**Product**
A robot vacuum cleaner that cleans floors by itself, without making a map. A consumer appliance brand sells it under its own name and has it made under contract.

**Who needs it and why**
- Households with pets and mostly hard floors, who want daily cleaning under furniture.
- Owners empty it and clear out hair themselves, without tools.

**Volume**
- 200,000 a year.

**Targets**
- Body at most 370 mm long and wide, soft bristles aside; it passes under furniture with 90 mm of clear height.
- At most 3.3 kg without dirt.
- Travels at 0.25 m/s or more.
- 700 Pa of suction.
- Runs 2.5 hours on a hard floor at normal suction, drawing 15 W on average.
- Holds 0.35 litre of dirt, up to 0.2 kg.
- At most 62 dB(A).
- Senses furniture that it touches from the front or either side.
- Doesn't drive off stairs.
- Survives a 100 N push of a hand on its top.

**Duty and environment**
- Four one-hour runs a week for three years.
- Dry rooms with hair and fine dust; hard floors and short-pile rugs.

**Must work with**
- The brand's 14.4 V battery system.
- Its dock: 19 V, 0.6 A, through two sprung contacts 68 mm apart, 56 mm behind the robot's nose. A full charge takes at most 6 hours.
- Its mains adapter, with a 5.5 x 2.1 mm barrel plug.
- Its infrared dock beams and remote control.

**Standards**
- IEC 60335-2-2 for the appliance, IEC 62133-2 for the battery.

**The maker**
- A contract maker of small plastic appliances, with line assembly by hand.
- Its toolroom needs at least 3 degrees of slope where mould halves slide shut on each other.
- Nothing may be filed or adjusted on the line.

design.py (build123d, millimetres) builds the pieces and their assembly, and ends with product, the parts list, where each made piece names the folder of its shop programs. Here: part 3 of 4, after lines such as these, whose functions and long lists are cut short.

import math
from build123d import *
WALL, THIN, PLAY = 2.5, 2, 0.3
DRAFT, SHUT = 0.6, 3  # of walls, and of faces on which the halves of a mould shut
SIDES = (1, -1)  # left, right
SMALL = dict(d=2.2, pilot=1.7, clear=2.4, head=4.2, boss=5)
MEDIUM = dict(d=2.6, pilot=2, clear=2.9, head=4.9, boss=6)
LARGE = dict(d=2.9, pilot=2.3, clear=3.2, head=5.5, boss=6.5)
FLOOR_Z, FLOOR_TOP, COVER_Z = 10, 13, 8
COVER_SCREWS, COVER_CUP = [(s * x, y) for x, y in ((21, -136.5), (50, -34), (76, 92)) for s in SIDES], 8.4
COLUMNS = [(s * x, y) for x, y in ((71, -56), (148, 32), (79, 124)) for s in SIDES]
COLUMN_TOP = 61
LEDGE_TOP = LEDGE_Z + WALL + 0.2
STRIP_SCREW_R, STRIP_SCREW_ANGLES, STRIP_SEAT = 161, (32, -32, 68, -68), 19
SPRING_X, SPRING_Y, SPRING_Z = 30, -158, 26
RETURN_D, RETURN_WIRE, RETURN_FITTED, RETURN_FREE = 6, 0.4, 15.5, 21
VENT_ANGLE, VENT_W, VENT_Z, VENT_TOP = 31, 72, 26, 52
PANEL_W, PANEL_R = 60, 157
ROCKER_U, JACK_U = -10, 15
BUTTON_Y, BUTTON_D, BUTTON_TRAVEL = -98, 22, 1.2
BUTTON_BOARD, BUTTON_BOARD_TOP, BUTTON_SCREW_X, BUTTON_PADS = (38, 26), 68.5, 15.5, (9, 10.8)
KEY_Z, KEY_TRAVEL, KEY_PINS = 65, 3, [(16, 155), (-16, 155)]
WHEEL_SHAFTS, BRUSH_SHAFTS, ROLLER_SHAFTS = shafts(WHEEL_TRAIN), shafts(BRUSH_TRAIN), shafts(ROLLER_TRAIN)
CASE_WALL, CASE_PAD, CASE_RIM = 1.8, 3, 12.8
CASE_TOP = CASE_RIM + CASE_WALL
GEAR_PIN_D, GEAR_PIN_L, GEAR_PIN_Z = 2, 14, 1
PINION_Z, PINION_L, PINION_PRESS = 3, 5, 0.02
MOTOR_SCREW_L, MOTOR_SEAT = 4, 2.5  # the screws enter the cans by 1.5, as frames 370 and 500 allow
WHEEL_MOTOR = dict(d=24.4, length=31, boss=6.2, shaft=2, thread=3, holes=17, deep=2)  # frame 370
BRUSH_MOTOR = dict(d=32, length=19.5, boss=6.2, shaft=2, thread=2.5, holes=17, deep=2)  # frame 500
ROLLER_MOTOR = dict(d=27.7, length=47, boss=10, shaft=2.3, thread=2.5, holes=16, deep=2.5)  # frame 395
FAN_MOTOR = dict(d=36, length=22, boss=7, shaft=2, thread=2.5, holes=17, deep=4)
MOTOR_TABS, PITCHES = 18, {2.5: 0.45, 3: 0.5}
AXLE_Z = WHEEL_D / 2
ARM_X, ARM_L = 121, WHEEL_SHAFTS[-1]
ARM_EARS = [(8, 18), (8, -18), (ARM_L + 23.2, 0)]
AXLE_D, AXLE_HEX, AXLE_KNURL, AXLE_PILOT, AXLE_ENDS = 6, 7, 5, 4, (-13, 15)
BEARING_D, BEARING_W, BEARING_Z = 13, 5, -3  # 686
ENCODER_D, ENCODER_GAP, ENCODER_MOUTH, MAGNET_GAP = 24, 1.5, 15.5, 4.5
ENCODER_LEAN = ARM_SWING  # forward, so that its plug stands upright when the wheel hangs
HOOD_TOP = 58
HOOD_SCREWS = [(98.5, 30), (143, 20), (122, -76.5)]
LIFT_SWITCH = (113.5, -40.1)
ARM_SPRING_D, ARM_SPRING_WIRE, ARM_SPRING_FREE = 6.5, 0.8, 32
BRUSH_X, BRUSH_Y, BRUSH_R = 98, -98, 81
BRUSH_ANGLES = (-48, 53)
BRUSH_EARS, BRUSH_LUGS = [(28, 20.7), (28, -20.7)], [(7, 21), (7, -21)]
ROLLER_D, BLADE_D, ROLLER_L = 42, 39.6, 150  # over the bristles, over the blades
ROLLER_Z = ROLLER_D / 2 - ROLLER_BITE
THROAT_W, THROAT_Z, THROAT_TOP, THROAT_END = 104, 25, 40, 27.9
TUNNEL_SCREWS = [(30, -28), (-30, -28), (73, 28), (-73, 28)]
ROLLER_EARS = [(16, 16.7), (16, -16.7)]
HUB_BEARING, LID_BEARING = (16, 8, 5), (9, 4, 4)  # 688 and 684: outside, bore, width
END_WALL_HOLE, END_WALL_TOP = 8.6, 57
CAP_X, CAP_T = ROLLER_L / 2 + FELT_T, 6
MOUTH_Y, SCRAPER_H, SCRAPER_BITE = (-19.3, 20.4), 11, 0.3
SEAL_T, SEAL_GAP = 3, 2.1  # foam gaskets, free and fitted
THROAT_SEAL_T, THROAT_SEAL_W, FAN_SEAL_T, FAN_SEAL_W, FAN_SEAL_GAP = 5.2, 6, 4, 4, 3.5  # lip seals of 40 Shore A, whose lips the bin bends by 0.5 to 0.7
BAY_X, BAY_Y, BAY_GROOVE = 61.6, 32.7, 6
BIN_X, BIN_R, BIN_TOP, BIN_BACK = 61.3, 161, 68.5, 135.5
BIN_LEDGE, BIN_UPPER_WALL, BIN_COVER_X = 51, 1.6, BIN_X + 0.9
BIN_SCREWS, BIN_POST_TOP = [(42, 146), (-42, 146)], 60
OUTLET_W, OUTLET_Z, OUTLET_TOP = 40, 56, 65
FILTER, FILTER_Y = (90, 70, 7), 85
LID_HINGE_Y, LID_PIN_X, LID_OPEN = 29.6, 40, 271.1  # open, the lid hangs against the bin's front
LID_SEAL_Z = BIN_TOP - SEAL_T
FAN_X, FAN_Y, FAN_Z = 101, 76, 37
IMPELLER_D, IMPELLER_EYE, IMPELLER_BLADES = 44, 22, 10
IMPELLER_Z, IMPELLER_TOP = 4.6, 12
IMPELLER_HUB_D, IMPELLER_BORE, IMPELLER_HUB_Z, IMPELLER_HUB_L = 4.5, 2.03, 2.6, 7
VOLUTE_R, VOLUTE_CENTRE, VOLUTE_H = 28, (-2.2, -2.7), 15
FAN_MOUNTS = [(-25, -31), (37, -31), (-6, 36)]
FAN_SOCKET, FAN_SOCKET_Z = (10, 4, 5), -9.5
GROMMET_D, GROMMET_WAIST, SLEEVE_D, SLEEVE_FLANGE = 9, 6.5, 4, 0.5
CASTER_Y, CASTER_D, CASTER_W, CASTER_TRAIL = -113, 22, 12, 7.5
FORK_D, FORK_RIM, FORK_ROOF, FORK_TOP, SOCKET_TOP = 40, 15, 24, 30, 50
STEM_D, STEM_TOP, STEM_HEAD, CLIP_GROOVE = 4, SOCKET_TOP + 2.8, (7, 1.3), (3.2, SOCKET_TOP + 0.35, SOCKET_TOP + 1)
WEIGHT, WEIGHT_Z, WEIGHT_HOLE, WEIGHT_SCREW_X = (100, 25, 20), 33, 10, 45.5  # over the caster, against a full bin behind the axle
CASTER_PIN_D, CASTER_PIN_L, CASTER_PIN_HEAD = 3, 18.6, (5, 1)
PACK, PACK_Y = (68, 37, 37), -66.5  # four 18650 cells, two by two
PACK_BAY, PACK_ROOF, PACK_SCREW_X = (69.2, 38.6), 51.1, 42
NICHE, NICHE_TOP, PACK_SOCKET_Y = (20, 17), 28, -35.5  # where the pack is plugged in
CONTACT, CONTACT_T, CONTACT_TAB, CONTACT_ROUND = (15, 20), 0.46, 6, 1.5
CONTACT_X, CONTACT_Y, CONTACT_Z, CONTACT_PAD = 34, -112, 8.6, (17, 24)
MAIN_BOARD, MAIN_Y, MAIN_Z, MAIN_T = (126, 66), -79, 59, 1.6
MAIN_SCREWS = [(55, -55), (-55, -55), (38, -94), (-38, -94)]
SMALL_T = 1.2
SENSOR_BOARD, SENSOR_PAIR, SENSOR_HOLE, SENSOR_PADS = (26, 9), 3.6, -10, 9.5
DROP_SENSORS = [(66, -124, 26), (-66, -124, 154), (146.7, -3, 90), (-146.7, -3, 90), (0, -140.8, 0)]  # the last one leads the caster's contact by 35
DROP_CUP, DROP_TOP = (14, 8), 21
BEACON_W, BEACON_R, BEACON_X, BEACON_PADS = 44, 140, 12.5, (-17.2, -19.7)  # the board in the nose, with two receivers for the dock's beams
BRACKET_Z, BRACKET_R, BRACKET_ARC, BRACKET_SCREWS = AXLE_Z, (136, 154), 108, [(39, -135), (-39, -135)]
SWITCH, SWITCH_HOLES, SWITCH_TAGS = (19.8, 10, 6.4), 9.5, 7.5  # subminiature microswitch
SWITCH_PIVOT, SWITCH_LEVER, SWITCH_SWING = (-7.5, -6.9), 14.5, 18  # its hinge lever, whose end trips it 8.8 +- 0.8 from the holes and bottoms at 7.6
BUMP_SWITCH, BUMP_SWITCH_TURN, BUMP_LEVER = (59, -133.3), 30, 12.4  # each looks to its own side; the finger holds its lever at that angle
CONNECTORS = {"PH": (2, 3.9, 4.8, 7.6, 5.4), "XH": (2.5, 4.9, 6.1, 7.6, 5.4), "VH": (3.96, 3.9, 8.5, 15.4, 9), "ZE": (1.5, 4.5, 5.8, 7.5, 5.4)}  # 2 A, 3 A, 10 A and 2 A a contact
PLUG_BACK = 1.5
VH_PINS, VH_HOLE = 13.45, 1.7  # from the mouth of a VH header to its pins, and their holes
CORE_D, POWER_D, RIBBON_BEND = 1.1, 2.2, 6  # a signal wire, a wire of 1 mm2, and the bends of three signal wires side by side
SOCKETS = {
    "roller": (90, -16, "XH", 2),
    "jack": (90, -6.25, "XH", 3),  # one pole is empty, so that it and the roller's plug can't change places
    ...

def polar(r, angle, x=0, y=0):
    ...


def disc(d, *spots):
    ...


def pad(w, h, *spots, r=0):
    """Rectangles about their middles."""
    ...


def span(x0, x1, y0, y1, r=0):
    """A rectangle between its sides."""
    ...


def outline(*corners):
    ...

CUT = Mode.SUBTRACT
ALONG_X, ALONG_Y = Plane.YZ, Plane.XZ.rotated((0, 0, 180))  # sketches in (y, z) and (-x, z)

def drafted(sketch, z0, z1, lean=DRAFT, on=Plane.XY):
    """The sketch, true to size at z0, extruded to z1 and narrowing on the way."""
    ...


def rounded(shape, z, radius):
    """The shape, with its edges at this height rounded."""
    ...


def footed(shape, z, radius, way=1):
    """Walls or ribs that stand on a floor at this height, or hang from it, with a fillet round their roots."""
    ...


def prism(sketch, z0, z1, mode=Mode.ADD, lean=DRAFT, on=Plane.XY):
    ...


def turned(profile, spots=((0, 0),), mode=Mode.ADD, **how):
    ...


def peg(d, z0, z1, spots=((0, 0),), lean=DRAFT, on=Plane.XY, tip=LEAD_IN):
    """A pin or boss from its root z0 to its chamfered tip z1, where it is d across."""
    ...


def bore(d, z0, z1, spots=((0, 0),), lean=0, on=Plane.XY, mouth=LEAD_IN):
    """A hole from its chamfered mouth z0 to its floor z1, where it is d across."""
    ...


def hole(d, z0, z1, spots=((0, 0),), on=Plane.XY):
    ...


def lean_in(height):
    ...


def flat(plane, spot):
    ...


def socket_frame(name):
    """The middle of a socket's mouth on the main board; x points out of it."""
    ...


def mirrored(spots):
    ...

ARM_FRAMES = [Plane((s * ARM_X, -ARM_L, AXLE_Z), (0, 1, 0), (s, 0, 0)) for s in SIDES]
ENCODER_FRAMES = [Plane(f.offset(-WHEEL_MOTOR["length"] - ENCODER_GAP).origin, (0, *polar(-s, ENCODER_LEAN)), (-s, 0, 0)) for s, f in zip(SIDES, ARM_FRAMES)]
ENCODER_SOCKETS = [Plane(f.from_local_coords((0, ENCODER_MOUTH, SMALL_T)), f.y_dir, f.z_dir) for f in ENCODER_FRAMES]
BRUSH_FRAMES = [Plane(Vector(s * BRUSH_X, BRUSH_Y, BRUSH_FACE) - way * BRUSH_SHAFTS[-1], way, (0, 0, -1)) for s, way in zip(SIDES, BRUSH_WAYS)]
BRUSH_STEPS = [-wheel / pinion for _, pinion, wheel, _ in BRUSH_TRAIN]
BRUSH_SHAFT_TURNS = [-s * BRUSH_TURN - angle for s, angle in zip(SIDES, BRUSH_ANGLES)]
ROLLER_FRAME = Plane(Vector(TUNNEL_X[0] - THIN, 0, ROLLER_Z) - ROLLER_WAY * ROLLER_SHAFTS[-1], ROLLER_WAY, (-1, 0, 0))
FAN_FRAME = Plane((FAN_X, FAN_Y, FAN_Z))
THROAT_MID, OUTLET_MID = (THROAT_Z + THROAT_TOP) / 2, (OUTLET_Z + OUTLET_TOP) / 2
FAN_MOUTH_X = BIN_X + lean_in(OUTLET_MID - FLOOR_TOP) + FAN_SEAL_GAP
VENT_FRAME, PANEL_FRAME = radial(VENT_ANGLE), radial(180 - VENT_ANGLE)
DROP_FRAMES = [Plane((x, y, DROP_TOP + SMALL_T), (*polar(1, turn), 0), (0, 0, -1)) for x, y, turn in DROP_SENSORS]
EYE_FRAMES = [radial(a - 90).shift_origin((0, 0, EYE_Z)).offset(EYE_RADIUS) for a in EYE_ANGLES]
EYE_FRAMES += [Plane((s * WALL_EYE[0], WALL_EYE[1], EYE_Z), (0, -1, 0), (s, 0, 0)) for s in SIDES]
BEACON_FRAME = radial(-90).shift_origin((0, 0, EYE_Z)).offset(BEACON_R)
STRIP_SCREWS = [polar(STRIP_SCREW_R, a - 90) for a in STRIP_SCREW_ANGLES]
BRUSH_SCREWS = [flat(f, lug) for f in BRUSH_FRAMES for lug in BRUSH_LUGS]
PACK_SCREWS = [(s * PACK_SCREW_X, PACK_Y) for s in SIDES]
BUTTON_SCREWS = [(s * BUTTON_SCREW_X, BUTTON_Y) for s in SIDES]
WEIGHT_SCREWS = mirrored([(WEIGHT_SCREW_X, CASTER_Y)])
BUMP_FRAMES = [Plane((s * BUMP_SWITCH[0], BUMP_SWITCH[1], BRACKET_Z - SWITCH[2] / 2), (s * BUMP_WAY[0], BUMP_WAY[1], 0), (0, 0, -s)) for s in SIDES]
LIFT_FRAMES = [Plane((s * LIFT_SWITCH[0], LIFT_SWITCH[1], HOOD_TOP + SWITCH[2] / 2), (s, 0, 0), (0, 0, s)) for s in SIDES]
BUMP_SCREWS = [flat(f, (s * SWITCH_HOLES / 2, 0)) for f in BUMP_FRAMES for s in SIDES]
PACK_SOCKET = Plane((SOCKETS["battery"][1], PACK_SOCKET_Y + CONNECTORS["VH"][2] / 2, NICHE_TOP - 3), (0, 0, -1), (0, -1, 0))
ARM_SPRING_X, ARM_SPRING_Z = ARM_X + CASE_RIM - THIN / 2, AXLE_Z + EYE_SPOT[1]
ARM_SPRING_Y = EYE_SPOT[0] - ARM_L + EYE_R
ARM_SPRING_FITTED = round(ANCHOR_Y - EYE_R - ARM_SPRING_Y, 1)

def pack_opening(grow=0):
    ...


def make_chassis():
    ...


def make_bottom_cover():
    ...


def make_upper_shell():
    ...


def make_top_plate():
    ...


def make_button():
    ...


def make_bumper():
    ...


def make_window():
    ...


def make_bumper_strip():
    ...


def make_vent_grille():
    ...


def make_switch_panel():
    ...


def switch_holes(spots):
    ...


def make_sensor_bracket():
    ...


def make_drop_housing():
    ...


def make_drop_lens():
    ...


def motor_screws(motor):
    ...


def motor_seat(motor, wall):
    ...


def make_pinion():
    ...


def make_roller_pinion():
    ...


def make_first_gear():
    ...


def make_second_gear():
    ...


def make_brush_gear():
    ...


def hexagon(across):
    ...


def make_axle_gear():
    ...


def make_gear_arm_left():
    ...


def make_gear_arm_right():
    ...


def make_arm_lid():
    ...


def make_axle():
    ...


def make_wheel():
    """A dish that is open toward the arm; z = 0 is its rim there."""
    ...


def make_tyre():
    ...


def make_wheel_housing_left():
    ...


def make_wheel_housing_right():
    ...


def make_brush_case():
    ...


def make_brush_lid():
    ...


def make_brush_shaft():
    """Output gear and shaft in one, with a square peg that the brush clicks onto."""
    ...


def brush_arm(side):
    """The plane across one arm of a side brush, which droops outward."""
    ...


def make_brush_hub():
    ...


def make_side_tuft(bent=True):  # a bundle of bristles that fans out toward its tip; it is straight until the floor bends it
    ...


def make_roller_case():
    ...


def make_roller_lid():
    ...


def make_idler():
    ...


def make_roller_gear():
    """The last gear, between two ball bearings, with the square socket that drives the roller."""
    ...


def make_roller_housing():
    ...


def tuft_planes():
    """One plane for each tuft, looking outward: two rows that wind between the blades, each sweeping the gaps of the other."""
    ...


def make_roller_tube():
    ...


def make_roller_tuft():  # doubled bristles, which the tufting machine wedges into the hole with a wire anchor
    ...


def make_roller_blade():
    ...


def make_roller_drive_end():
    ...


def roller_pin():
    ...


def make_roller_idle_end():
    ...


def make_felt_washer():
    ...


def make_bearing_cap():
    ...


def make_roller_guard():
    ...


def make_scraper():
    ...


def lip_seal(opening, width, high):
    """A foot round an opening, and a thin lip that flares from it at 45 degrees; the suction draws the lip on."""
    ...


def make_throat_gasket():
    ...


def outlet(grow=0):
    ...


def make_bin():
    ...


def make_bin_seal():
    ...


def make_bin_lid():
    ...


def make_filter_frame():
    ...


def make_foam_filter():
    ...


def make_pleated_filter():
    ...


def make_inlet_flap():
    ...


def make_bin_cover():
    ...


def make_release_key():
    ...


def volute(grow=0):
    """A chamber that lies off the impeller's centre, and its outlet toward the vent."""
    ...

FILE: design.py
def make_volute():
    with BuildPart() as p:
        prism(volute(THIN), 0, VOLUTE_H)
        for x, y in FAN_MOUNTS:
            prism(Rot(0, 0, math.degrees(math.atan2(y, x))) * span(20, math.hypot(x, y) + 5.5, -5.5, 5.5, r=5), 0, THIN, lean=0)
        add(rounded(drafted(volute(), VOLUTE_H, THIN), THIN, THIN / 2), mode=CUT)
        hole(GROMMET_WAIST, 0, THIN, FAN_MOUNTS)
        motor_seat(FAN_MOTOR, THIN)
    return p.part


def make_fan_cover():
    """The lid of the volute, with the duct from the bin to the impeller's eye."""
    mouth = FAN_MOUTH_X - FAN_X
    section = lambda grow: Pos(-FAN_Y, -FAN_Z) * outlet(grow)
    with BuildPart() as p:
        prism(volute(THIN), VOLUTE_H, VOLUTE_H + THIN, lean=0)
        duct = drafted(span(mouth + 1, 17, -OUTLET_W / 2 - THIN, OUTLET_W / 2 + THIN, r=2), VOLUTE_H + 1.5, OUTLET_TOP + THIN - FAN_Z)
        add([duct, footed(duct, VOLUTE_H + THIN, THIN / 2) & drafted(volute(THIN), VOLUTE_H + THIN, VOLUTE_H + 2 * THIN, 0)])
        prism(section(FAN_SEAL_W), mouth, mouth + THIN, lean=0, on=ALONG_X)
        turned([(VOLUTE_R - 1.4, VOLUTE_H), (VOLUTE_R - 0.15, VOLUTE_H), (VOLUTE_R - 0.15, VOLUTE_H - 1), (VOLUTE_R - 0.6, VOLUTE_H - 1.5), (VOLUTE_R - 1.4, VOLUTE_H - 1.5)], [VOLUTE_CENTRE], start=VENT_ANGLE, arc=265)
        passage = drafted(section(0), mouth, 15, on=ALONG_X).solid()
        add(passage.fillet(0.8, passage.faces().sort_by(Axis.X)[-1].edges()), mode=CUT)
        bore(IMPELLER_EYE + 3.6, VOLUTE_H, OUTLET_Z - FAN_Z + 2, lean=DRAFT)
    return p.part


def make_impeller_hub():
    with BuildPart() as p:
        peg(IMPELLER_HUB_D, 0, IMPELLER_HUB_L, lean=0, tip=0)  # knurled
        bore(IMPELLER_BORE, 0, IMPELLER_HUB_L, mouth=0.3)
    return p.part


def make_impeller():
    plate, r = IMPELLER_Z + 1.3, IMPELLER_HUB_D / 2
    low, high = IMPELLER_HUB_Z + 0.5, IMPELLER_HUB_Z + IMPELLER_HUB_L - 0.5
    with BuildSketch() as blade:
        with BuildLine():
            ThreePointArc(polar(IMPELLER_EYE / 2, 0), polar(16.5, -22), polar(IMPELLER_D / 2 - 0.6, -34))
            offset(amount=0.55)
        make_face()
    with BuildPart() as p:
        turned([(r, low), (r + 1.5, low), (r + 1.6, IMPELLER_Z), (IMPELLER_D / 2, IMPELLER_Z), (IMPELLER_D / 2, plate), (r + 2.8, plate), (r + 1.6, plate + 1.2), (r + 1.2, high), (r, high)])
        prism(Sketch() + [Rot(0, 0, k * 360 / IMPELLER_BLADES) * blade.sketch for k in range(IMPELLER_BLADES)], plate, IMPELLER_TOP)
    return p.part


def make_impeller_shroud():
    """Its lip centres it on the tips of the blades."""
    eye, r, top, lip = IMPELLER_EYE / 2, IMPELLER_D / 2, IMPELLER_TOP + 1.2, IMPELLER_TOP - 0.7
    with BuildPart() as p:
        turned([(eye + 0.8, IMPELLER_TOP), (r, IMPELLER_TOP), (r + 0.1, lip), (r + 1, lip), (r + 1, top), (eye + 1.3, top), (eye + 1.2, VOLUTE_H + 0.8), (eye, VOLUTE_H + 0.8), (eye + 0.05, top - 0.4)])
    return p.part


def make_fan_gasket():
    return lip_seal(lambda grow: Pos(-FAN_Y, -OUTLET_MID) * outlet(grow), FAN_SEAL_W, FAN_SEAL_T)


# Caster, counterweight, battery cover, contacts and boards, all


def make_caster_fork():
    r, cheek, axle = FORK_D / 2, CASTER_W / 2 + 0.4, (CASTER_TRAIL, CASTER_D / 2)
    with BuildPart() as p:
        turned([(0, FORK_ROOF), (r - 2, FORK_ROOF), (r - 1.8, FORK_RIM), (r, FORK_RIM), (r - 0.2, FORK_ROOF + THIN, 1), (4.3, FORK_ROOF + THIN), (4.2, FORK_TOP - 0.6), (3.1, FORK_TOP), (0, FORK_TOP)])
        for s in SIDES:
            side = disc(9, axle) + outline((axle[0] - 4.5, axle[1]), (axle[0] + 4.5, axle[1]), (13, FORK_ROOF + 1), (-7, FORK_ROOF + 1))
            add(drafted(side, s * cheek - s, s * (cheek + 4), 0, ALONG_X) & drafted(span(s * cheek, s * (cheek + 3), -20, 20), FORK_ROOF + 1, 0))
        hole(CASTER_PIN_D - 0.06, -12, 12, [axle], ALONG_X)
        bore(STEM_D - 0.08, FORK_ROOF, FORK_TOP)
    return p.part


def make_caster_wheel():
    half, r = CASTER_W / 2, CASTER_D / 2
    with BuildPart() as p:
        turned([(0, -half), (r - 0.8, -half, 1.5), (r, 0), (r - 0.8, half, 1.5), (0, half)])
        for s in SIDES:
            prism(disc(CASTER_D - 6) - disc(7), s * half, s, CUT)
        bore(CASTER_PIN_D + 0.2, -half, half)
    return p.part


def make_caster_pin():
    with BuildPart() as p:
        peg(CASTER_PIN_HEAD[0], 0, -CASTER_PIN_HEAD[1], lean=0, tip=0.3)
        peg(CASTER_PIN_D, 0, CASTER_PIN_L, lean=0)  # knurled under the head
    return p.part


def make_caster_stem():
    with BuildPart() as p:
        peg(STEM_HEAD[0], FORK_ROOF, FORK_ROOF - STEM_HEAD[1], lean=0, tip=0.3)
        peg(STEM_D, FORK_ROOF, STEM_TOP, lean=0)  # knurled in the fork
        prism(disc(6) - disc(CLIP_GROOVE[0]), *CLIP_GROOVE[1:], CUT, 0)  # groove for a DIN 6799 clip
    return p.part


def make_counterweight():
    with BuildPart() as p:
        prism(pad(*WEIGHT[:2]), 0, WEIGHT[2], lean=0)
        hole(WEIGHT_HOLE, 0, WEIGHT[2])  # round the caster's socket
        hole(LARGE["clear"], 0, WEIGHT[2], [(x, 0) for x, _ in WEIGHT_SCREWS])
    return p.part


def make_battery_cover():
    with BuildPart() as p:
        prism(pack_opening(), FLOOR_Z, FLOOR_Z + THIN, lean=0)
        hole(MEDIUM["clear"], FLOOR_Z, FLOOR_Z + THIN, PACK_SCREWS)
    return p.part


def make_battery_pad():
    with BuildPart() as p:
        prism(pad(36, 22, r=2), 0, SEAL_T, lean=0)
    return p.part


def charging_plate(folded):
    """A plate under the floor whose two tabs pass through it; they are then folded over."""
    t, half, r = CONTACT_T, CONTACT[1] / 2, CONTACT_T
    low, high, lap = -t / 2, FLOOR_TOP - CONTACT_Z + t / 2, 2.5
    with BuildSketch() as section:
        with BuildLine():
            end = [(half - t / 2, high), (half - t / 2 - lap, high)] if folded else [(half - t / 2, high + lap - (2 - math.pi / 2) * (r + t / 2))]
            way = [(half - t / 2, low), *end]
            FilletPolyline(*((-y, z) for y, z in way[::-1]), *way, radius=r + t / 2)
        trace(line_width=t)
    with BuildPart() as p:
        prism(pad(CONTACT[0], CONTACT[1] - 2 * (r + t) - 1, r=CONTACT_ROUND), 0, -t, lean=0)
        prism(section.sketch, -CONTACT_TAB / 2, CONTACT_TAB / 2, lean=0, on=ALONG_X)
    return p.part


def make_charging_plate():
    return charging_plate(folded=True)


def bare_board(shape, thick, holes=(), d=0):
    with BuildPart() as p:
        prism(shape, 0, thick, lean=0)
        if holes:
            hole(d, 0, thick, holes)
    return p.part


def power_pins():
    """Where the VH headers pass through the main board."""
    spots = [flat(socket_frame(name), (-VH_PINS, (k - (poles - 1) / 2) * CONNECTORS[series][0])) for name, (_, _, series, poles) in SOCKETS.items() if series == "VH" for k in range(poles)]
    return [(x, y - MAIN_Y) for x, y in spots]


def make_main_board():
    return bare_board(pad(*MAIN_BOARD, r=3) - disc(VH_HOLE, *power_pins()), MAIN_T, [(x, y - MAIN_Y) for x, y in MAIN_SCREWS], 2.7)


def make_button_board():
    return bare_board(pad(*BUTTON_BOARD, r=2), SMALL_T, [(x, 0) for x, _ in BUTTON_SCREWS], SMALL["clear"])


def make_sensor_board():
    return bare_board(pad(*SENSOR_BOARD, r=0.5), SMALL_T, [(SENSOR_HOLE, 0)], SMALL["clear"])


def make_beacon_board():
    return bare_board(pad(BEACON_W, SENSOR_BOARD[1], r=0.5), SMALL_T)


def encoder_tabs(side):
    """The holes that take the motor's tabs on that side of the robot."""
    return [polar(s * MOTOR_TABS / 2, side * ENCODER_LEAN) for s in (-1, 1)]


def make_encoder_board():
    return bare_board(disc(ENCODER_D) + span(-8.5, 8.5, 0, ENCODER_MOUTH + 0.8, r=1) - disc(4), SMALL_T, [spot for s in SIDES for spot in encoder_tabs(s)], 1.8)


def make_spring(outer, wire, length):
    with BuildPart() as p:
        prism(disc(outer) - disc(outer - 2 * wire), 0, length, lean=0)
    return p.part


# Bought parts


def motor_can(motor):
    r, length, boss = motor["d"] / 2, motor["length"], motor["boss"] / 2
    turned([(0, -length), (r, -length, 0.8), (r, 0, 0.8), (boss, 0), (boss, 1.5), (0, 1.5)])
    hole(motor["shaft"] + 0.06, -length, 1.5)
    hole(motor["thread"], 0, -motor["deep"], motor_screws(motor))


def make_motor(motor):
    with BuildPart() as p:
        motor_can(motor)
        prism(pad(0.4, 1.7, *((s * MOTOR_TABS / 2, 0) for s in SIDES)), -motor["length"], -motor["length"] - 3.2, lean=0)
    return p.part


def make_fan_motor():
    (w, out, h), r = FAN_SOCKET, FAN_MOTOR["d"] / 2
    with BuildPart() as p:
        motor_can(FAN_MOTOR)
        prism(span(-w / 2, w / 2, -r - out, 2 - r), FAN_SOCKET_Z - h / 2, FAN_SOCKET_Z + h / 2, lean=0)
    return p.part


def make_rotor(motor, front=PINION_Z + PINION_L, back=0):
    """The shaft, so far out of each end of the can. Its rear end stands on the anvil while a pinion is pressed on."""
    with BuildPart() as p:
        peg(motor["shaft"], -motor["length"] - back, front, lean=0, tip=0.2)
    return p.part


def make_ring(outer, inner, length):
    with BuildPart() as p:
        prism(disc(outer) - disc(inner), 0, length, lean=0)
    return p.part


def make_screw(d, length, head, high, point):
    """A pan head screw with a cross recess; a thread-forming one has a point."""
    tip = [(d / 2, 0.8 * d - length), (d / 10, -length)] if point else [(d / 2, 0.3 - length), (d / 2 - 0.3, -length)]
    with BuildPart() as p:
        turned([(0, high), (head / 3, high), (head / 2, high * 0.55), (head / 2, 0), (d / 2, 0), *tip, (0, -length)])
        prism(pad(d, d / 4) + pad(d / 4, d), high, high / 3, CUT, 0)
    return p.part


def make_tapping(screw, length):
    return make_screw(screw["d"], length, screw["head"], 0.83 * screw["d"], point=True)


def make_dowel(d, length):
    with BuildPart() as p:
        turned([(0, 0), (0.4 * d, 0), (d / 2, d / 10), (d / 2, length - d / 10), (0.4 * d, length), (0, length)])
    return p.part


def make_e_clip():
    with BuildPart() as p:
        prism(disc(7) - disc(3.2) - span(0, 4, -1.35, 1.35), 0, 0.6, lean=0)
    return p.part


def make_microswitch():
    w, d, h = SWITCH
    with BuildPart() as p:
        prism(span(-w / 2, w / 2, 2.7 - d, 2.7, r=0.6), -h / 2, h / 2, lean=0)
        prism(pad(0.6, 3.5, *((x, 4.45) for x in (-SWITCH_TAGS, 0, SWITCH_TAGS))), -1, 1, lean=0)
        hole(2.35, -h / 2, h / 2, switch_holes([(0, 0)]))
        hole(1.5, -1.9, 1.9, [SWITCH_PIVOT])
    return p.part


def make_switch_lever():
    with BuildPart() as p:
        prism(Pos(*SWITCH_PIVOT) * Rot(0, 0, -SWITCH_SWING) * (disc(1.4) + span(0, SWITCH_LEVER, -0.7, -0.4)), -1.8, 1.8, lean=0)
    return p.part


def make_tact_switch():
    with BuildPart() as p:
        prism(pad(6, 6), 0, 3.5, lean=0)
        hole(3.6, 3.5, 1)
    return p.part


def make_tact_plunger():
    with BuildPart() as p:
        peg(3.5, 1 + BUTTON_TRAVEL, 5, lean=0, tip=0.2)
    return p.part


def make_rocker():
    with BuildPart() as p:
        prism(pad(21, 15), 0, 2, lean=0)
        prism(pad(19, 12.7), 0, -11, lean=0)
        prism(pad(0.8, 4.8, (3.5, 0), (-3.5, 0)), -11, -17.1, lean=0)
        prism(outline((-8.3, 2), (8.3, 2), (8.3, 5.1), (0, 3.4), (-8.3, 3)), -5, 5, lean=0, on=Plane.XZ)
        prism(outline((9.5, -THIN), (10.1, -THIN), (9.5, -6), (-9.5, -6), (-10.1, -THIN), (-9.5, -THIN)), -2, 2, lean=0, on=Plane.XZ)
    return p.part


def make_jack():
    with BuildPart() as p:
        turned([(0, -13), (3.25, -13), (3.25, -8), (4, -8), (4, 0), (5, 0), (5, 2), (2.85, 2), (2.85, -7), (1, -7), (1, 1), (0, 1)])
    return p.part


def make_jack_nut():
    with BuildPart() as p:
        prism(hexagon(13) - disc(8), 0, 4, lean=0)
    return p.part


def make_grommet():
    r, waist = GROMMET_D / 2, GROMMET_WAIST / 2
    with BuildPart() as p:
        turned([(SLEEVE_D / 2, -THIN), (r, -THIN, 0.8), (r, 0), (waist, 0), (waist, THIN), (r, THIN), (r, 2 * THIN, 0.8), (SLEEVE_D / 2, 2 * THIN)])
    return p.part


def make_sleeve():
    """The screw clamps this, and not the rubber."""
    with BuildPart() as p:
        peg(SLEEVE_D, 2 * THIN, -THIN, lean=0, tip=0.1)
        peg(GROMMET_D - 1, 2 * THIN, 2 * THIN + SLEEVE_FLANGE, lean=0, tip=0)
        hole(MEDIUM["clear"], -THIN, 2 * THIN + SLEEVE_FLANGE)
    return p.part


def connector_size(series, poles):
    pitch, ends, high = CONNECTORS[series][:3]
    return (poles - 1) * pitch + ends, high


def plug_section(series, poles, grip=0):
    """The plug's body with the rib that keys it."""
    wide, high = connector_size(series, poles)
    return pad(wide - 1.4 + grip, high - 1.4, (0, high / 2)) + span(-0.5, 0.5, high / 2, high)


def make_socket(series, poles):
    (wide, high), (deep, plug) = connector_size(series, poles), CONNECTORS[series][3:]
    with BuildPart() as p:
        prism(span(-deep, 0, -wide / 2, wide / 2), 0, high, lean=0)
        prism(plug_section(series, poles), 0, -plug, CUT, 0, ALONG_X)
    return p.part

def make_pack_socket():
    """A socket on a lead, with a flange over the niche's roof and two barbs under it."""
    wide, high = connector_size("VH", 3)
    roof, half = PACK_SOCKET.origin.Z - NICHE_TOP, wide / 2
    with BuildPart() as p:
        add(make_socket("VH", 3))
        prism(span(roof - WALL - THIN, roof - WALL, -half - 1.5, half + 1.5) - pad(40, wide - 1), 0, high, lean=0)
        prism(outline((roof, half + 0.6), (roof + 2.5, half), (roof + 2.5, -half), (roof, -half - 0.6)) - span(roof, 0, 0.5 - half, half - 0.5), 1.5, high - 1.5, lean=0)
    return p.part


def make_plug(series, poles):
    wide, high = connector_size(series, poles)
    with BuildPart() as p:
        prism(plug_section(series, poles, 0.05), 0, -CONNECTORS[series][4], lean=0, on=ALONG_X)
        prism(pad(wide, high - 1, (0, high / 2)), 0, PLUG_BACK, lean=0, on=ALONG_X)
    return p.part


def make_battery():
    with BuildPart() as p:
        prism(pad(*PACK[1:], (0, PACK[2] / 2), r=9.3), -PACK[0] / 2, PACK[0] / 2, lean=0, on=ALONG_X)
    return p.part


def of(name, *numbers):
    return [f"{name}-{n}" for n in numbers or (1,)]


def run(name, count, group=0):
    """The names of so many copies in a row; group counts such rows."""
    return of(name, *range(group * count + 1, (group + 1) * count + 1))


def put(copies, way=None, travel=30):
    step = {"put": [copies] if isinstance(copies, str) else copies}
    return step | {"from": [round(v, 5) for v in way], "travel": travel} if way else step


def group(name, *steps):
    return {"group": name, "steps": list(steps)}


def on(frame, x=0, y=0, z=0):
    return frame.location * Pos(x, y, z)


def point(frame, x=0, y=0, z=0):
    return [round(v, 3) for v in frame.from_local_coords((x, y, z))]


def hinge(name, carrier, moves, at, axis, **more):
    return {"name": name, "type": "hinge", "on": carrier, "moves": moves, "at": at, "axis": list(axis), **more}


def slide(name, carrier, moves, at, axis, travel, **more):
    return {"name": name, "type": "slide", "on": carrier, "moves": moves, "at": at, "axis": list(axis), "range": [0, travel], **more}


def mesh(follows, drive, stage, pinion, wheel):
    return {"follows": follows, "drive": drive, "ratio": -stage[2] / stage[1], "between": [pinion, wheel]}


def made(folder, material, finish, **more):
    return {"folder": folder, "material": material, "finish": finish, **more}


def sockets_of(*kind):
    return [name for name, row in SOCKETS.items() if row[2:] == kind]


def connectors(make, *kind):
    part = make(*kind)
    return [on(socket_frame(name)) * part for name in sockets_of(*kind)]


def pole(name, across=0):
    """Where a wire leaves a plug, so far from its middle toward +x or +y."""
    frame = socket_frame(name)
    return frame.from_local_coords((PLUG_BACK, 0, CONNECTORS[SOCKETS[name][2]][2] / 2)) + Vector(*(abs(v) for v in frame.y_dir)) * across


def lead(d, colour, start, *corners, to=None, bend=0):
    """A cable in straight runs with round corners. None keeps a coordinate; toward a moving body the last bend hangs free."""
    path = [Vector(start)]
    for corner in corners:
        path.append(Vector(*(old if new is None else new for old, new in zip(path[-1], corner))))
    ways = [(b - a).normalized() for a, b in zip(path, path[1:])]
    spots = [("chassis", path[0], ways[0])]
    for corner, a, b in zip(path[1:-2] if to else path[1:-1], ways, ways[1:]):
        back = max(bend, 3.6 * d) * math.tan(math.radians(a.get_angle(b)) / 2)
        spots += [("chassis", corner - a * back, a), ("chassis", corner + b * back, b)]
    spots.append((to or "chassis", path[-1], ways[-1]))
    return {"d": d, "finish": f"{colour} plastic", "through": [[body, [round(v, 2) for v in spot], [round(v, 4) for v in way]] for body, spot, way in spots]}


def ribbon(name, across, *corners, row, poles=1):
    """A sensor's three cores side by side, twisted so that black joins the ground pole to pad 1, and red the lamps' pole to pad 3.
    row: from the middle pad to pad 3. poles: -1 where the lamps' pole lies toward -x or -y."""
    way = lead(CORE_D, "", pole(name, across), *corners, bend=RIBBON_BEND)["through"]
    spots, headings = ([Vector(entry[k]) for entry in way] for k in (1, 2))
    sides, lengths = [pole(name, poles) - pole(name)], [0]
    for a, b, here, there in zip(headings, headings[1:], spots, spots[1:]):
        straight = a.get_angle(b) < 0.1
        sides.append(sides[-1] if straight else sides[-1].rotate(Axis((0, 0, 0), a.cross(b)), a.get_angle(b)))
        lengths.append(lengths[-1] + straight * (there - here).length)
    twist = math.degrees(math.atan2(sides[-1].cross(row).dot(headings[-1]), sides[-1].dot(row)))
    pitches = [CONNECTORS["PH"][0]] * 3 + [CORE_D + 0.2] * len(way)
    offsets = [side.rotate(Axis((0, 0, 0), heading), twist * length / lengths[-1]) * pitch for side, heading, length, pitch in zip(sides, headings, lengths, pitches)]
    offsets[-3:] = [offset.normalized() * (row - headings[-1] * row.dot(headings[-1])).length for offset in offsets[-3:-1]] + [row]
    through = lambda k: [[body, [round(v, 2) for v in spot + aside * k], heading] for (body, _, heading), spot, aside in zip(way, spots, offsets)]
    return [{"d": CORE_D, "finish": f"{colour} plastic", "through": through(k)} for k, colour in ((-1, "black"), (0, "yellow"), (1, "red"))]


def bought_motor(piece, motor, name, grams):
    """A motor's can and its rotor."""
    holes = [{"male": False, "d": motor["thread"], "pitch": PITCHES[motor["thread"]], "from": [*spot, 0], "to": [*spot, -motor["deep"]]} for spot in motor_screws(motor)]
    unit = {"bought": name, "material": "steel"}
    return {piece: unit | {"finish": "zinc steel", "grams": grams, "threads": holes}, f"{piece} rotor": unit | {"finish": "steel"}}


if __name__ == "__main__":
    FLIP = Rot(180, 0, 0)
    UP, DOWN, FRONT, REAR, LEFT, RIGHT = (0, 0, 1), (0, 0, -1), (0, -1, 0), (0, 1, 0), (1, 0, 0), (-1, 0, 0)
    HANDS, DROPS = ("left", "right"), range(1, len(DROP_SENSORS) + 1)
    ROLLER = Plane((0, 0, ROLLER_Z), REAR, LEFT)
    TUBE = on(ROLLER) * Rot(0, 0, 90)
    ROLLER_ENDS = [Plane((s * ROLLER_L / 2, 0, ROLLER_Z), REAR, (s, 0, 0)) for s in SIDES]
    BRUSHES = [Pos(s * BRUSH_X, BRUSH_Y) * Rot(0, 0, a) for s, a in zip(SIDES, BRUSH_ANGLES)]
    CASTER = Plane((0, CASTER_Y + CASTER_TRAIL, CASTER_D / 2), REAR, LEFT)
    PANEL_Z = (VENT_Z + VENT_TOP) / 2
    SWITCH_FRAMES = BUMP_FRAMES + LIFT_FRAMES
    LEVER_TURNS = [SWITCH_SWING - BUMP_LEVER] * 2 + [0] * 2

    screw_2x6, screw_2x9, screw_2x13 = (make_tapping(SMALL, length) for length in (6.5, 9.5, 13))
    screw_8, screw_13, shell_screw, weight_screw = make_tapping(MEDIUM, 8), make_tapping(MEDIUM, 13), make_tapping(LARGE, 9.5), make_tapping(LARGE, 32)
    wheel_motor_screw, motor_screw, gear_pin = make_screw(3, MOTOR_SCREW_L, 5.6, 2.4, point=False), make_screw(2.5, MOTOR_SCREW_L, 5, 2.1, point=False), make_dowel(GEAR_PIN_D, GEAR_PIN_L)
    pinion, first_gear, second_gear, axle_gear, axle = make_pinion(), make_first_gear(), make_second_gear(), make_axle_gear(), make_axle()
    arm_lid, wheel, tyre, encoder_board = make_arm_lid(), make_wheel(), make_tyre(), make_encoder_board()
    wheel_motor, wheel_rotor = make_motor(WHEEL_MOTOR), make_rotor(WHEEL_MOTOR, back=MAGNET_GAP + 3)
    brush_motor, brush_rotor = make_motor(BRUSH_MOTOR), make_rotor(BRUSH_MOTOR)
    outer_ring, inner_ring, magnet = make_ring(BEARING_D, 8.3, BEARING_W), make_ring(8.2, AXLE_D, BEARING_W), make_ring(12, WHEEL_MOTOR["shaft"] + 0.04, 2.5)
    arm_spring, return_spring = make_spring(ARM_SPRING_D, ARM_SPRING_WIRE, ARM_SPRING_FITTED), make_spring(RETURN_D, RETURN_WIRE, RETURN_FITTED)
    brush_case, brush_lid, brush_gear, brush_shaft = make_brush_case(), make_brush_lid(), make_brush_gear(), make_brush_shaft()
    brush_hub, side_tuft, roller_tuft, blade, felt = make_brush_hub(), make_side_tuft(), make_roller_tuft(), make_roller_blade(), make_felt_washer()
    sensor_board, drop_housing, drop_lens = make_sensor_board(), make_drop_housing(), make_drop_lens()
    switch, lever, grommet, sleeve, contact, bin_seal = make_microswitch(), make_switch_lever(), make_grommet(), make_sleeve(), make_charging_plate(), make_bin_seal()

    assembly = Compound(children=[
        Location() * make_chassis(),  # Chassis-1
        Location() * make_bottom_cover(),  # Bottom cover-1
        *[Pos(x, y, FLOOR_TOP - THIN) * FLIP * screw_8 for x, y in COVER_SCREWS],  # Bottom cover screw
        Location() * make_upper_shell(),  # Upper shell-1
        *[Pos(x, y, COLUMN_TOP - THIN) * FLIP * shell_screw for x, y in COLUMNS],  # Shell screw
        Location() * make_top_plate(),  # Top plate-1
        Pos(0, BUTTON_Y) * make_button(),  # Button-1
        Pos(0, BUTTON_Y, BUTTON_BOARD_TOP - SMALL_T) * make_button_board(),  # Button board-1
        Pos(0, BUTTON_Y, BUTTON_BOARD_TOP) * make_tact_switch(),  # Start switch-1
        Pos(0, BUTTON_Y, BUTTON_BOARD_TOP) * make_tact_plunger(),  # Start switch plunger-1
        *[Pos(x, y, BUTTON_BOARD_TOP - SMALL_T) * FLIP * screw_2x6 for x, y in BUTTON_SCREWS],  # Button board screw
        Rot(0, 0, VENT_ANGLE) * make_vent_grille(),  # Vent grille-1
        Rot(0, 0, 180 - VENT_ANGLE) * make_switch_panel(),  # Switch panel-1
        on(PANEL_FRAME, ROCKER_U, PANEL_Z, PANEL_R) * make_rocker(),  # Rocker switch-1
        on(PANEL_FRAME, JACK_U, PANEL_Z, PANEL_R) * make_jack(),  # Charging socket-1
        on(PANEL_FRAME, JACK_U, PANEL_Z, PANEL_R - THIN - 4) * make_jack_nut(),  # Socket nut-1

        Location() * make_bumper(),  # Bumper-1
        Location() * make_window(),  # Infrared window-1
        Location() * make_bumper_strip(),  # Bumper strip-1
        *[Pos(x, y, STRIP_SEAT) * FLIP * screw_2x9 for x, y in STRIP_SCREWS],  # Strip screw
        *[Pos(s * SPRING_X, SPRING_Y, SPRING_Z) * Rot(-90, 0, 0) * return_spring for s in SIDES],  # Return spring
        *[Pos(x, y, BIN_POST_TOP) * return_spring for x, y in KEY_PINS],  # Return spring
        Location() * make_sensor_bracket(),  # Sensor bracket-1
        *[Pos(x, y, BRACKET_Z + THIN) * screw_8 for x, y in BRACKET_SCREWS],  # Bracket screw
        *[on(f) * switch for f in SWITCH_FRAMES],  # Microswitch
        *[on(f, *SWITCH_PIVOT) * Rot(0, 0, turn) * Pos(*SWITCH_PIVOT).inverse() * lever for f, turn in zip(SWITCH_FRAMES, LEVER_TURNS)],  # Microswitch lever
        *[Pos(x, y, BRACKET_Z - SWITCH[2]) * FLIP * screw_2x13 for x, y in BUMP_SCREWS],  # Switch screw
        *[Pos(x, y, HOOD_TOP + SWITCH[2]) * screw_2x13 for x, y in switch_holes(mirrored([LIFT_SWITCH]))],  # Switch screw
        *[on(f) * sensor_board for f in DROP_FRAMES + EYE_FRAMES],  # Sensor board
        on(BEACON_FRAME) * make_beacon_board(),  # Beacon board-1
        *[on(f, z=SMALL_T) * drop_housing for f in DROP_FRAMES],  # Drop sensor housing
        *[on(f, z=SMALL_T + DROP_TOP - FLOOR_Z - 0.5) * drop_lens for f in DROP_FRAMES],  # Drop sensor lens
        *[on(f, SENSOR_HOLE) * FLIP * screw_2x9 for f in DROP_FRAMES],  # Drop sensor screw

        on(ARM_FRAMES[0]) * make_gear_arm_left(),  # Gear arm left-1
        on(ARM_FRAMES[1]) * make_gear_arm_right(),  # Gear arm right-1
        *[on(f) * arm_lid for f in ARM_FRAMES],  # Arm lid
        *[on(f, x, y, CASE_TOP) * screw_2x6 for f in ARM_FRAMES for x, y in ARM_EARS],  # Arm screw
        *[on(f) * wheel_motor for f in ARM_FRAMES],  # Wheel motor
        *[on(f) * wheel_rotor for f in ARM_FRAMES],  # Wheel motor rotor
        *[on(f) * encoder_board for f in ENCODER_FRAMES],  # Encoder board
        *[on(f) * make_socket("PH", 5) for f in ENCODER_SOCKETS],  # Encoder socket
        *[on(f) * make_plug("PH", 5) for f in ENCODER_SOCKETS],  # Encoder plug
        *[on(f, z=-WHEEL_MOTOR["length"] - MAGNET_GAP) * FLIP * magnet for f in ARM_FRAMES],  # Encoder magnet
        *[on(f, z=PINION_Z) * Rot(0, 0, turn * math.prod(BRUSH_STEPS)) * pinion for f, turn in zip([*ARM_FRAMES, *BRUSH_FRAMES], [0, 0, *BRUSH_SHAFT_TURNS])],  # Pinion
        on(ROLLER_FRAME, z=PINION_Z) * make_roller_pinion(),  # Roller pinion-1
        *[on(f, x, y, MOTOR_SEAT) * wheel_motor_screw for f in ARM_FRAMES for x, y in motor_screws(WHEEL_MOTOR)],  # Wheel motor screw
        *[on(f, x, y, MOTOR_SEAT) * motor_screw for f in BRUSH_FRAMES for x, y in motor_screws(BRUSH_MOTOR)],  # Motor screw
        *[on(ROLLER_FRAME, x, y, MOTOR_SEAT) * motor_screw for x, y in motor_screws(ROLLER_MOTOR)],  # Motor screw
        *[on(FAN_FRAME, x, y, THIN) * motor_screw for x, y in motor_screws(FAN_MOTOR)],  # Motor screw
        *[on(f, x, 0, GEAR_PIN_Z) * gear_pin for f in ARM_FRAMES for x in WHEEL_SHAFTS[1:3]],  # Gear pin
        *[on(ROLLER_FRAME, x, 0, GEAR_PIN_Z) * gear_pin for x in ROLLER_SHAFTS[1:3]],  # Gear pin
        *[on(f, BRUSH_SHAFTS[1], 0, GEAR_PIN_Z) * gear_pin for f in BRUSH_FRAMES],  # Gear pin
        *[on(f, WHEEL_SHAFTS[1]) * first_gear for f in [*ARM_FRAMES, ROLLER_FRAME]],  # First gear
        *[on(f, WHEEL_SHAFTS[2]) * second_gear for f in ARM_FRAMES],  # Second gear
        *[on(f, ARM_L) * axle_gear for f in ARM_FRAMES],  # Axle gear
        *[on(f, ARM_L) * axle for f in ARM_FRAMES],  # Axle
        *[on(f, ARM_L, 0, BEARING_Z) * outer_ring for f in ARM_FRAMES],  # Bearing outer ring
        *[on(f, ARM_L, 0, BEARING_Z) * inner_ring for f in ARM_FRAMES],  # Bearing inner ring
        *[on(f, ARM_L, 0, -1) * wheel for f in ARM_FRAMES],  # Wheel
        *[on(f, ARM_L, 0, -1) * tyre for f in ARM_FRAMES],  # Tyre
        Location() * make_wheel_housing_left(),  # Wheel housing left-1
        Location() * make_wheel_housing_right(),  # Wheel housing right-1
        *[Pos(x, y, AXLE_Z + THIN) * screw_8 for x, y in mirrored(HOOD_SCREWS)],  # Housing screw
        *[Pos(s * ARM_SPRING_X, ARM_SPRING_Y, ARM_SPRING_Z) * Rot(-90, 0, 0) * arm_spring for s in SIDES],  # Arm spring

        *[on(f) * brush_case for f in BRUSH_FRAMES],  # Brush gear case
        *[on(f) * brush_lid for f in BRUSH_FRAMES],  # Brush gear lid
        *[on(f, x, y, CASE_TOP) * screw_2x6 for f in BRUSH_FRAMES for x, y in BRUSH_EARS],  # Brush case screw
        *[Pos(x, y, LEDGE_TOP + CASE_WALL) * screw_8 for x, y in BRUSH_SCREWS],  # Brush drive screw
        *[on(f) * brush_motor for f in BRUSH_FRAMES],  # Brush motor
        *[on(f) * brush_rotor for f in BRUSH_FRAMES],  # Brush motor rotor
        *[on(f, BRUSH_SHAFTS[1]) * Rot(0, 0, turn * BRUSH_STEPS[1]) * brush_gear for f, turn in zip(BRUSH_FRAMES, BRUSH_SHAFT_TURNS)],  # Brush gear
        *[on(f, BRUSH_SHAFTS[2]) * Rot(0, 0, turn) * brush_shaft for f, turn in zip(BRUSH_FRAMES, BRUSH_SHAFT_TURNS)],  # Brush shaft
        *[place * brush_hub for place in BRUSHES],  # Side brush hub
        *[place * on(brush_arm(s)) * side_tuft for place in BRUSHES for s in SIDES],  # Side brush tuft

        Location() * make_roller_housing(),  # Roller housing-1
        *[Pos(x, y, FLOOR_Z) * FLIP * screw_8 for x, y in TUNNEL_SCREWS],  # Roller housing screw
        on(ALONG_Y, 0, THROAT_MID, THROAT_END) * make_throat_gasket(),  # Throat gasket-1
        on(ROLLER_FRAME) * make_roller_case(),  # Roller gear case-1
        on(ROLLER_FRAME) * make_roller_lid(),  # Roller gear lid-1
        *[on(ROLLER_FRAME, x, y, CASE_TOP) * screw_2x6 for x, y in ROLLER_EARS],  # Roller case screw
        *[on(ROLLER_FRAME, x, y, -THIN - lean_in(END_WALL_TOP - point(ROLLER_FRAME, x, y)[2])) * FLIP * screw_2x6 for x, y in ROLLER_EARS],  # Roller case screw
        on(ROLLER_FRAME) * make_motor(ROLLER_MOTOR),  # Roller motor-1
        on(ROLLER_FRAME) * make_rotor(ROLLER_MOTOR),  # Roller motor rotor-1
        on(ROLLER_FRAME, ROLLER_SHAFTS[2]) * make_idler(),  # Idler gear-1
        on(ROLLER_FRAME, ROLLER_SHAFTS[3]) * make_roller_gear(),  # Roller gear-1
        on(ROLLER_FRAME, ROLLER_SHAFTS[3], 0, CASE_WALL) * make_ring(HUB_BEARING[0], 10.7, HUB_BEARING[2]),  # Hub bearing outer ring-1
        on(ROLLER_FRAME, ROLLER_SHAFTS[3], 0, CASE_WALL) * make_ring(10.6, *HUB_BEARING[1:]),  # Hub bearing inner ring-1
        on(ROLLER_FRAME, ROLLER_SHAFTS[3], 0, CASE_RIM) * make_ring(LID_BEARING[0], 5.7, LID_BEARING[2]),  # Lid bearing outer ring-1
        on(ROLLER_FRAME, ROLLER_SHAFTS[3], 0, CASE_RIM) * make_ring(5.6, *LID_BEARING[1:]),  # Lid bearing inner ring-1
        TUBE * make_roller_tube(),  # Roller tube-1
        *[TUBE * Rot(0, 0, turn) * blade for turn in (0, 180)],  # Roller blade
        *[TUBE * on(plane) * roller_tuft for plane in tuft_planes()],  # Roller tuft
        on(ROLLER_ENDS[0]) * make_roller_idle_end(),  # Roller idle end-1
        on(ROLLER_ENDS[1]) * make_roller_drive_end(),  # Roller drive end-1
        on(ROLLER_ENDS[0]) * roller_pin(),  # Roller pin-1
        *[on(f) * felt for f in ROLLER_ENDS],  # Felt washer
        on(ROLLER, z=CAP_X) * make_bearing_cap(),  # Bearing cap-1
        Location() * make_roller_guard(),  # Roller guard-1
        Pos(0, MOUTH_Y[1], SCRAPER_H / 2 - SCRAPER_BITE) * Rot(90, 0, 0) * make_scraper(),  # Scraper-1

        Location() * make_bin(),  # Bin-1
        Location() * make_bin_lid(),  # Bin lid-1
        *[Pos(s * LID_PIN_X, LID_HINGE_Y, BIN_TOP) * Rot(0, s * 90, 0) * gear_pin for s in SIDES],  # Lid pin
        *[Pos(0, (BAY_Y + BIN_BACK + WALL) / 2, z) * bin_seal for z in (BIN_LEDGE + THIN, LID_SEAL_Z)],  # Bin seal
        Location() * make_bin_cover(),  # Bin cover-1
        *[Pos(x, y, BIN_POST_TOP - THIN) * FLIP * screw_2x9 for x, y in BIN_SCREWS],  # Bin screw
        Location() * make_release_key(),  # Release key-1
        Location() * make_filter_frame(),  # Filter frame-1
        Pos(0, FILTER_Y, BIN_LEDGE + THIN) * make_foam_filter(),  # Foam filter-1
        Pos(0, FILTER_Y, BIN_LEDGE + THIN + 2) * make_pleated_filter(),  # Pleated filter-1
        Location() * make_inlet_flap(),  # Inlet flap-1

        on(FAN_FRAME) * make_volute(),  # Fan volute-1
        on(FAN_FRAME) * make_fan_cover(),  # Fan cover-1
        on(FAN_FRAME) * make_impeller(),  # Impeller-1
        on(FAN_FRAME, z=IMPELLER_HUB_Z) * make_impeller_hub(),  # Impeller hub-1
        on(FAN_FRAME) * make_impeller_shroud(),  # Impeller shroud-1
        on(FAN_FRAME) * make_fan_motor(),  # Fan motor-1
        on(FAN_FRAME) * make_rotor(FAN_MOTOR, IMPELLER_HUB_Z + IMPELLER_HUB_L),  # Fan motor rotor-1
        on(ALONG_X, FAN_Y, OUTLET_MID, FAN_MOUTH_X) * FLIP * make_fan_gasket(),  # Fan gasket-1
        *[on(FAN_FRAME, x, y) * grommet for x, y in FAN_MOUNTS],  # Fan grommet
        *[on(FAN_FRAME, x, y) * sleeve for x, y in FAN_MOUNTS],  # Grommet sleeve
        *[on(FAN_FRAME, x, y, 2 * THIN + SLEEVE_FLANGE) * screw_13 for x, y in FAN_MOUNTS],  # Fan screw

        Pos(0, CASTER_Y) * make_caster_fork(),  # Caster fork-1
        Pos(0, CASTER_Y) * make_caster_stem(),  # Caster stem-1
        Pos(0, CASTER_Y, CLIP_GROOVE[1]) * make_e_clip(),  # Caster clip-1
        on(CASTER) * make_caster_wheel(),  # Caster wheel-1
        on(CASTER, z=-CASTER_PIN_L / 2) * make_caster_pin(),  # Caster pin-1
        Pos(0, CASTER_Y, WEIGHT_Z) * make_counterweight(),  # Counterweight-1
        *[Pos(x, y, WEIGHT_Z + WEIGHT[2]) * weight_screw for x, y in WEIGHT_SCREWS],  # Counterweight screw
        Pos(0, PACK_Y, FLOOR_Z + THIN) * make_battery(),  # Battery-1
        on(PACK_SOCKET) * make_pack_socket(),  # Battery socket-1
        on(PACK_SOCKET) * make_plug("VH", 3),  # Battery plug-1
        Pos(0, PACK_Y, PACK_ROOF - SEAL_T) * make_battery_pad(),  # Battery pad-1
        Location() * make_battery_cover(),  # Battery cover-1
        *[Pos(x, y, FLOOR_Z) * FLIP * screw_8 for x, y in PACK_SCREWS],  # Battery cover screw
        *[Pos(s * CONTACT_X, CONTACT_Y, CONTACT_Z) * contact for s in SIDES],  # Charging plate
        Pos(0, MAIN_Y, MAIN_Z) * make_main_board(),  # Main board-1
        *[Pos(x, y, MAIN_Z + MAIN_T) * screw_8 for x, y in MAIN_SCREWS],  # Main board screw
        *connectors(make_socket, "PH", 2),  # Socket PH2
        *connectors(make_plug, "PH", 2),  # Plug PH2
        *connectors(make_socket, "PH", 3),  # Socket PH3
        *connectors(make_plug, "PH", 3),  # Plug PH3
        *connectors(make_socket, "PH", 4),  # Socket PH4
        *connectors(make_plug, "PH", 4),  # Plug PH4
        *connectors(make_socket, "PH", 5),  # Socket PH5
        *connectors(make_plug, "PH", 5),  # Plug PH5
        *connectors(make_socket, "PH", 6),  # Socket PH6
        *connectors(make_plug, "PH", 6),  # Plug PH6
        *connectors(make_socket, "PH", 8),  # Socket PH8
        *connectors(make_plug, "PH", 8),  # Plug PH8
        *connectors(make_socket, "VH", 2),  # Socket VH2
        *connectors(make_plug, "VH", 2),  # Plug VH2
        *connectors(make_socket, "VH", 3),  # Socket VH3
        *connectors(make_plug, "VH", 3),  # Plug VH3
        *connectors(make_socket, "XH", 2),  # Socket XH2
        *connectors(make_plug, "XH", 2),  # Plug XH2
        *connectors(make_socket, "XH", 3),  # Socket XH3
        *connectors(make_plug, "XH", 3),  # Plug XH3
        *connectors(make_socket, "ZE", 5),  # Socket ZE5
        *connectors(make_plug, "ZE", 5),  # Plug ZE5
    ])

    WHITE, BLACK, GEAR, FOAM = "#f6f6f4 plastic", "#18181a plastic", "#ece8da plastic", "#303030 foam"
    tapping = lambda size, *names: {name: {"bought": f"TAPPING {size}"} for name in names}
    pieces = {
        "Chassis": made("chassis", "ABS", BLACK),
        "Bottom cover": made("bottom_cover", "ABS", BLACK),
        "Upper shell": made("upper_shell", "ABS", WHITE),
        "Top plate": made("top_plate", "PC-ABS", WHITE),
        "Button": made("button", "PC", "#dfe1e4 plastic"),
        "Vent grille": made("vent_grille", "ABS", BLACK),
        "Switch panel": made("switch_panel", "ABS", BLACK),
        "Bumper": made("bumper", "PC-ABS", WHITE),
        "Infrared window": made("window", "PC", "#08080a plastic"),
        "Bumper strip": made("bumper_strip", "ABS", BLACK),
        "Return spring": made("return_spring", "spring steel", "steel"),
        "Sensor bracket": made("sensor_bracket", "ABS", BLACK),
        "Drop sensor housing": made("drop_housing", "ABS", BLACK),
        "Drop sensor lens": made("drop_lens", "PC", "clear"),
        "Gear arm left": made("gear_arm_left", "PA6-GF30", "#3a3c40 plastic"),
        "Gear arm right": made("gear_arm_right", "PA6-GF30", "#3a3c40 plastic"),
        "Arm lid": made("arm_lid", "PA6-GF30", "#3a3c40 plastic"),
        "Pinion": made("pinion", "brass C360", "brass"),
        "Roller pinion": made("roller_pinion", "brass C360", "brass"),
        "First gear": made("first_gear", "acetal (POM)", GEAR),
        "Second gear": made("second_gear", "PA6", "#d9cfae plastic"),
        "Axle gear": made("axle_gear", "acetal (POM)", GEAR),
        "Axle": made("axle", "cold-heading steel C10C", "zinc steel"),
        "Wheel": made("wheel", "ABS", "#2c2d30 plastic"),
        "Tyre": made("tyre", "TPE", "black rubber"),
        "Wheel housing left": made("wheel_housing_left", "ABS", BLACK),
        "Wheel housing right": made("wheel_housing_right", "ABS", BLACK),
        "Arm spring": made("arm_spring", "spring steel", "steel"),
        "Brush gear case": made("brush_case", "PA6-GF30", "#3a3c40 plastic"),
        "Brush gear lid": made("brush_lid", "PA6-GF30", "#3a3c40 plastic"),
        "Brush gear": made("brush_gear", "PA6", "#d9cfae plastic"),
        "Brush shaft": made("brush_shaft", "acetal (POM)", GEAR),
        "Side brush hub": made("brush_hub", "TPU", BLACK),
        "Roller housing": made("roller_housing", "ABS", "#2c2d30 plastic"),
        "Throat gasket": made("throat_gasket", "rubber CR", "black rubber"),
        "Roller gear case": made("roller_case", "PA6-GF30", "#3a3c40 plastic"),
        "Roller gear lid": made("roller_lid", "PA6-GF30", "#3a3c40 plastic"),
        "Idler gear": made("idler", "PA6", "#d9cfae plastic"),
        "Roller gear": made("roller_gear", "acetal (POM)", GEAR),
        "Roller tube": made("roller_tube", "ABS", "#6f7378 plastic"),
        "Roller blade": made("roller_blade", "rubber EPDM", "#3d7fc0 rubber"),
        "Roller idle end": made("roller_idle_end", "ABS", "#6f7378 plastic"),
        "Roller drive end": made("roller_drive_end", "ABS", "#6f7378 plastic"),
        "Felt washer": made("felt_washer", "felt", "white felt"),
        "Bearing cap": made("bearing_cap", "acetal (POM)", GEAR),
        "Roller guard": made("roller_guard", "ABS", "#45474b plastic"),
        "Scraper": made("scraper", "rubber EPDM", "grey rubber"),
        "Bin": made("bin", "PC", "clear"),
        "Bin lid": made("bin_lid", "PC", "clear"),
        "Bin seal": made("bin_seal", "foam", FOAM),
        "Bin cover": made("bin_cover", "ABS", WHITE),
        "Release key": made("release_key", "ABS", "#b4b6b9 plastic"),
        "Filter frame": made("filter_frame", "ABS", "#45474b plastic"),
        "Foam filter": made("foam_filter", "foam", FOAM),
        "Inlet flap": made("inlet_flap", "PET", "clear", flexible=True),
        "Fan volute": made("volute", "ABS", BLACK),
        "Fan cover": made("fan_cover", "ABS", BLACK),
        "Impeller": made("impeller", "acetal (POM)", GEAR),
        "Impeller hub": made("impeller_hub", "brass C360", "brass"),
        "Impeller shroud": made("impeller_shroud", "acetal (POM)", GEAR),
        "Fan gasket": made("fan_gasket", "rubber CR", "black rubber"),
        "Caster fork": made("caster_fork", "PA6", BLACK),
        "Caster stem": made("caster_stem", "cold-heading steel C10C", "zinc steel"),
        "Caster pin": made("caster_pin", "cold-heading steel C10C", "zinc steel"),
        "Caster wheel": made("caster_wheel", "acetal (POM)", "#2c2d30 plastic"),
        "Counterweight": made("counterweight", "mild steel S235", "zinc steel"),
        "Battery pad": made("battery_pad", "foam", FOAM),
        "Battery cover": made("battery_cover", "ABS", BLACK),
        "Charging plate": made("charging_plate", "brass C260", "nickel", set=True),
        "Main board": made("main_board", "FR4", "green plastic"),
        "Button board": made("button_board", "FR4", "green plastic"),
        "Sensor board": made("sensor_board", "FR4", "green plastic"),
        "Beacon board": made("beacon_board", "FR4", "green plastic"),
        "Encoder board": made("encoder_board", "FR4", "green plastic"),
        **bought_motor("Wheel motor", WHEEL_MOTOR, "brushed DC motor 370, 12 V 5400 rpm, 2.3 mN m 0.25 A rated, 1.2 A stall", 52),
        **bought_motor("Brush motor", BRUSH_MOTOR, "brushed DC motor 500, 12 V 5600 rpm, 1.2 mN m 0.1 A rated, 0.6 A stall", 45),
        **bought_motor("Roller motor", ROLLER_MOTOR, "brushed DC motor 395, 12 V 9300 rpm, 7 mN m 0.85 A rated, 3 A stall", 95),
        **bought_motor("Fan motor", FAN_MOTOR, "brushless fan motor with driver and tachometer, 14.4 V 10 W 14000 rpm", 85),
        "Encoder magnet": {"bought": "plastic-bonded multipole ferrite ring magnet 12 x 2 x 2.5", "material": "ferrite", "finish": "dark grey plastic", "grams": 1.2},
        "Bearing outer ring": {"bought": "BEARING 686"},
        "Bearing inner ring": {"bought": "BEARING 686"},
        **{f"{name} bearing {ring} ring": {"bought": f"BEARING {size}"} for name, size in (("Hub", 688), ("Lid", 684)) for ring in ("outer", "inner")},  # sealed and greased for life
        "Battery": {"bought": "lithium-ion battery pack 14.4 V 3000 mAh, four 18650 cells with protection board and thermistor", "finish": "#2b62c4 plastic", "grams": 210},
        "Battery socket": {"bought": "snap-in wire-to-wire socket, 3 poles at 3.96, 10 A, mates with JST VH", "material": "PA66", "finish": GEAR},
        "Microswitch": {"bought": "subminiature microswitch with hinge lever, 30 V 1 A", "material": "PBT", "finish": BLACK, "grams": 1.8},
        "Microswitch lever": {"bought": "subminiature microswitch with hinge lever, 30 V 1 A", "material": "stainless steel", "finish": "steel", "grams": 0.15},
        "Start switch": {"bought": "long-travel tactile switch 6 x 6 x 5, 1 mm travel, rubber plunger, 12 V 20 mA", "material": "PBT", "finish": BLACK, "grams": 0.3},
        "Start switch plunger": {"bought": "long-travel tactile switch 6 x 6 x 5, 1 mm travel, rubber plunger, 12 V 20 mA", "material": "PBT", "finish": BLACK, "grams": 0.05},
        "Rocker switch": {"bought": "SWITCH rocker"},
        "Charging socket": {"bought": "JACK 5.5x2.1"},
        "Socket nut": {"bought": "ISO4035 M8x1"},
        "Side brush tuft": {"bought": "bundle of nylon bristles 0.2 x 65", "material": "PA6", "finish": "#262626 plastic", "grams": 0.7},
        "Roller tuft": {"bought": "tuft of nylon bristles 0.15 x 14.6 with wire anchor", "material": "PA6", "finish": "#262626 plastic", "grams": 0.1},
        "Pleated filter": {"bought": "pleated HEPA filter 90 x 70 x 7", "material": "nonwoven", "finish": "white fabric", "grams": 9},
        "Fan grommet": {"bought": "rubber grommet 9 x 6.5 x 4, 6.8 high", "material": "rubber", "finish": "black rubber", "grams": 0.3},  # drawn as squeezed to 6
        "Grommet sleeve": {"bought": "flanged steel sleeve 4 x 2.9 x 6", "material": "steel", "finish": "zinc steel"},
        "Gear pin": {"bought": "ISO2338 2x14"},
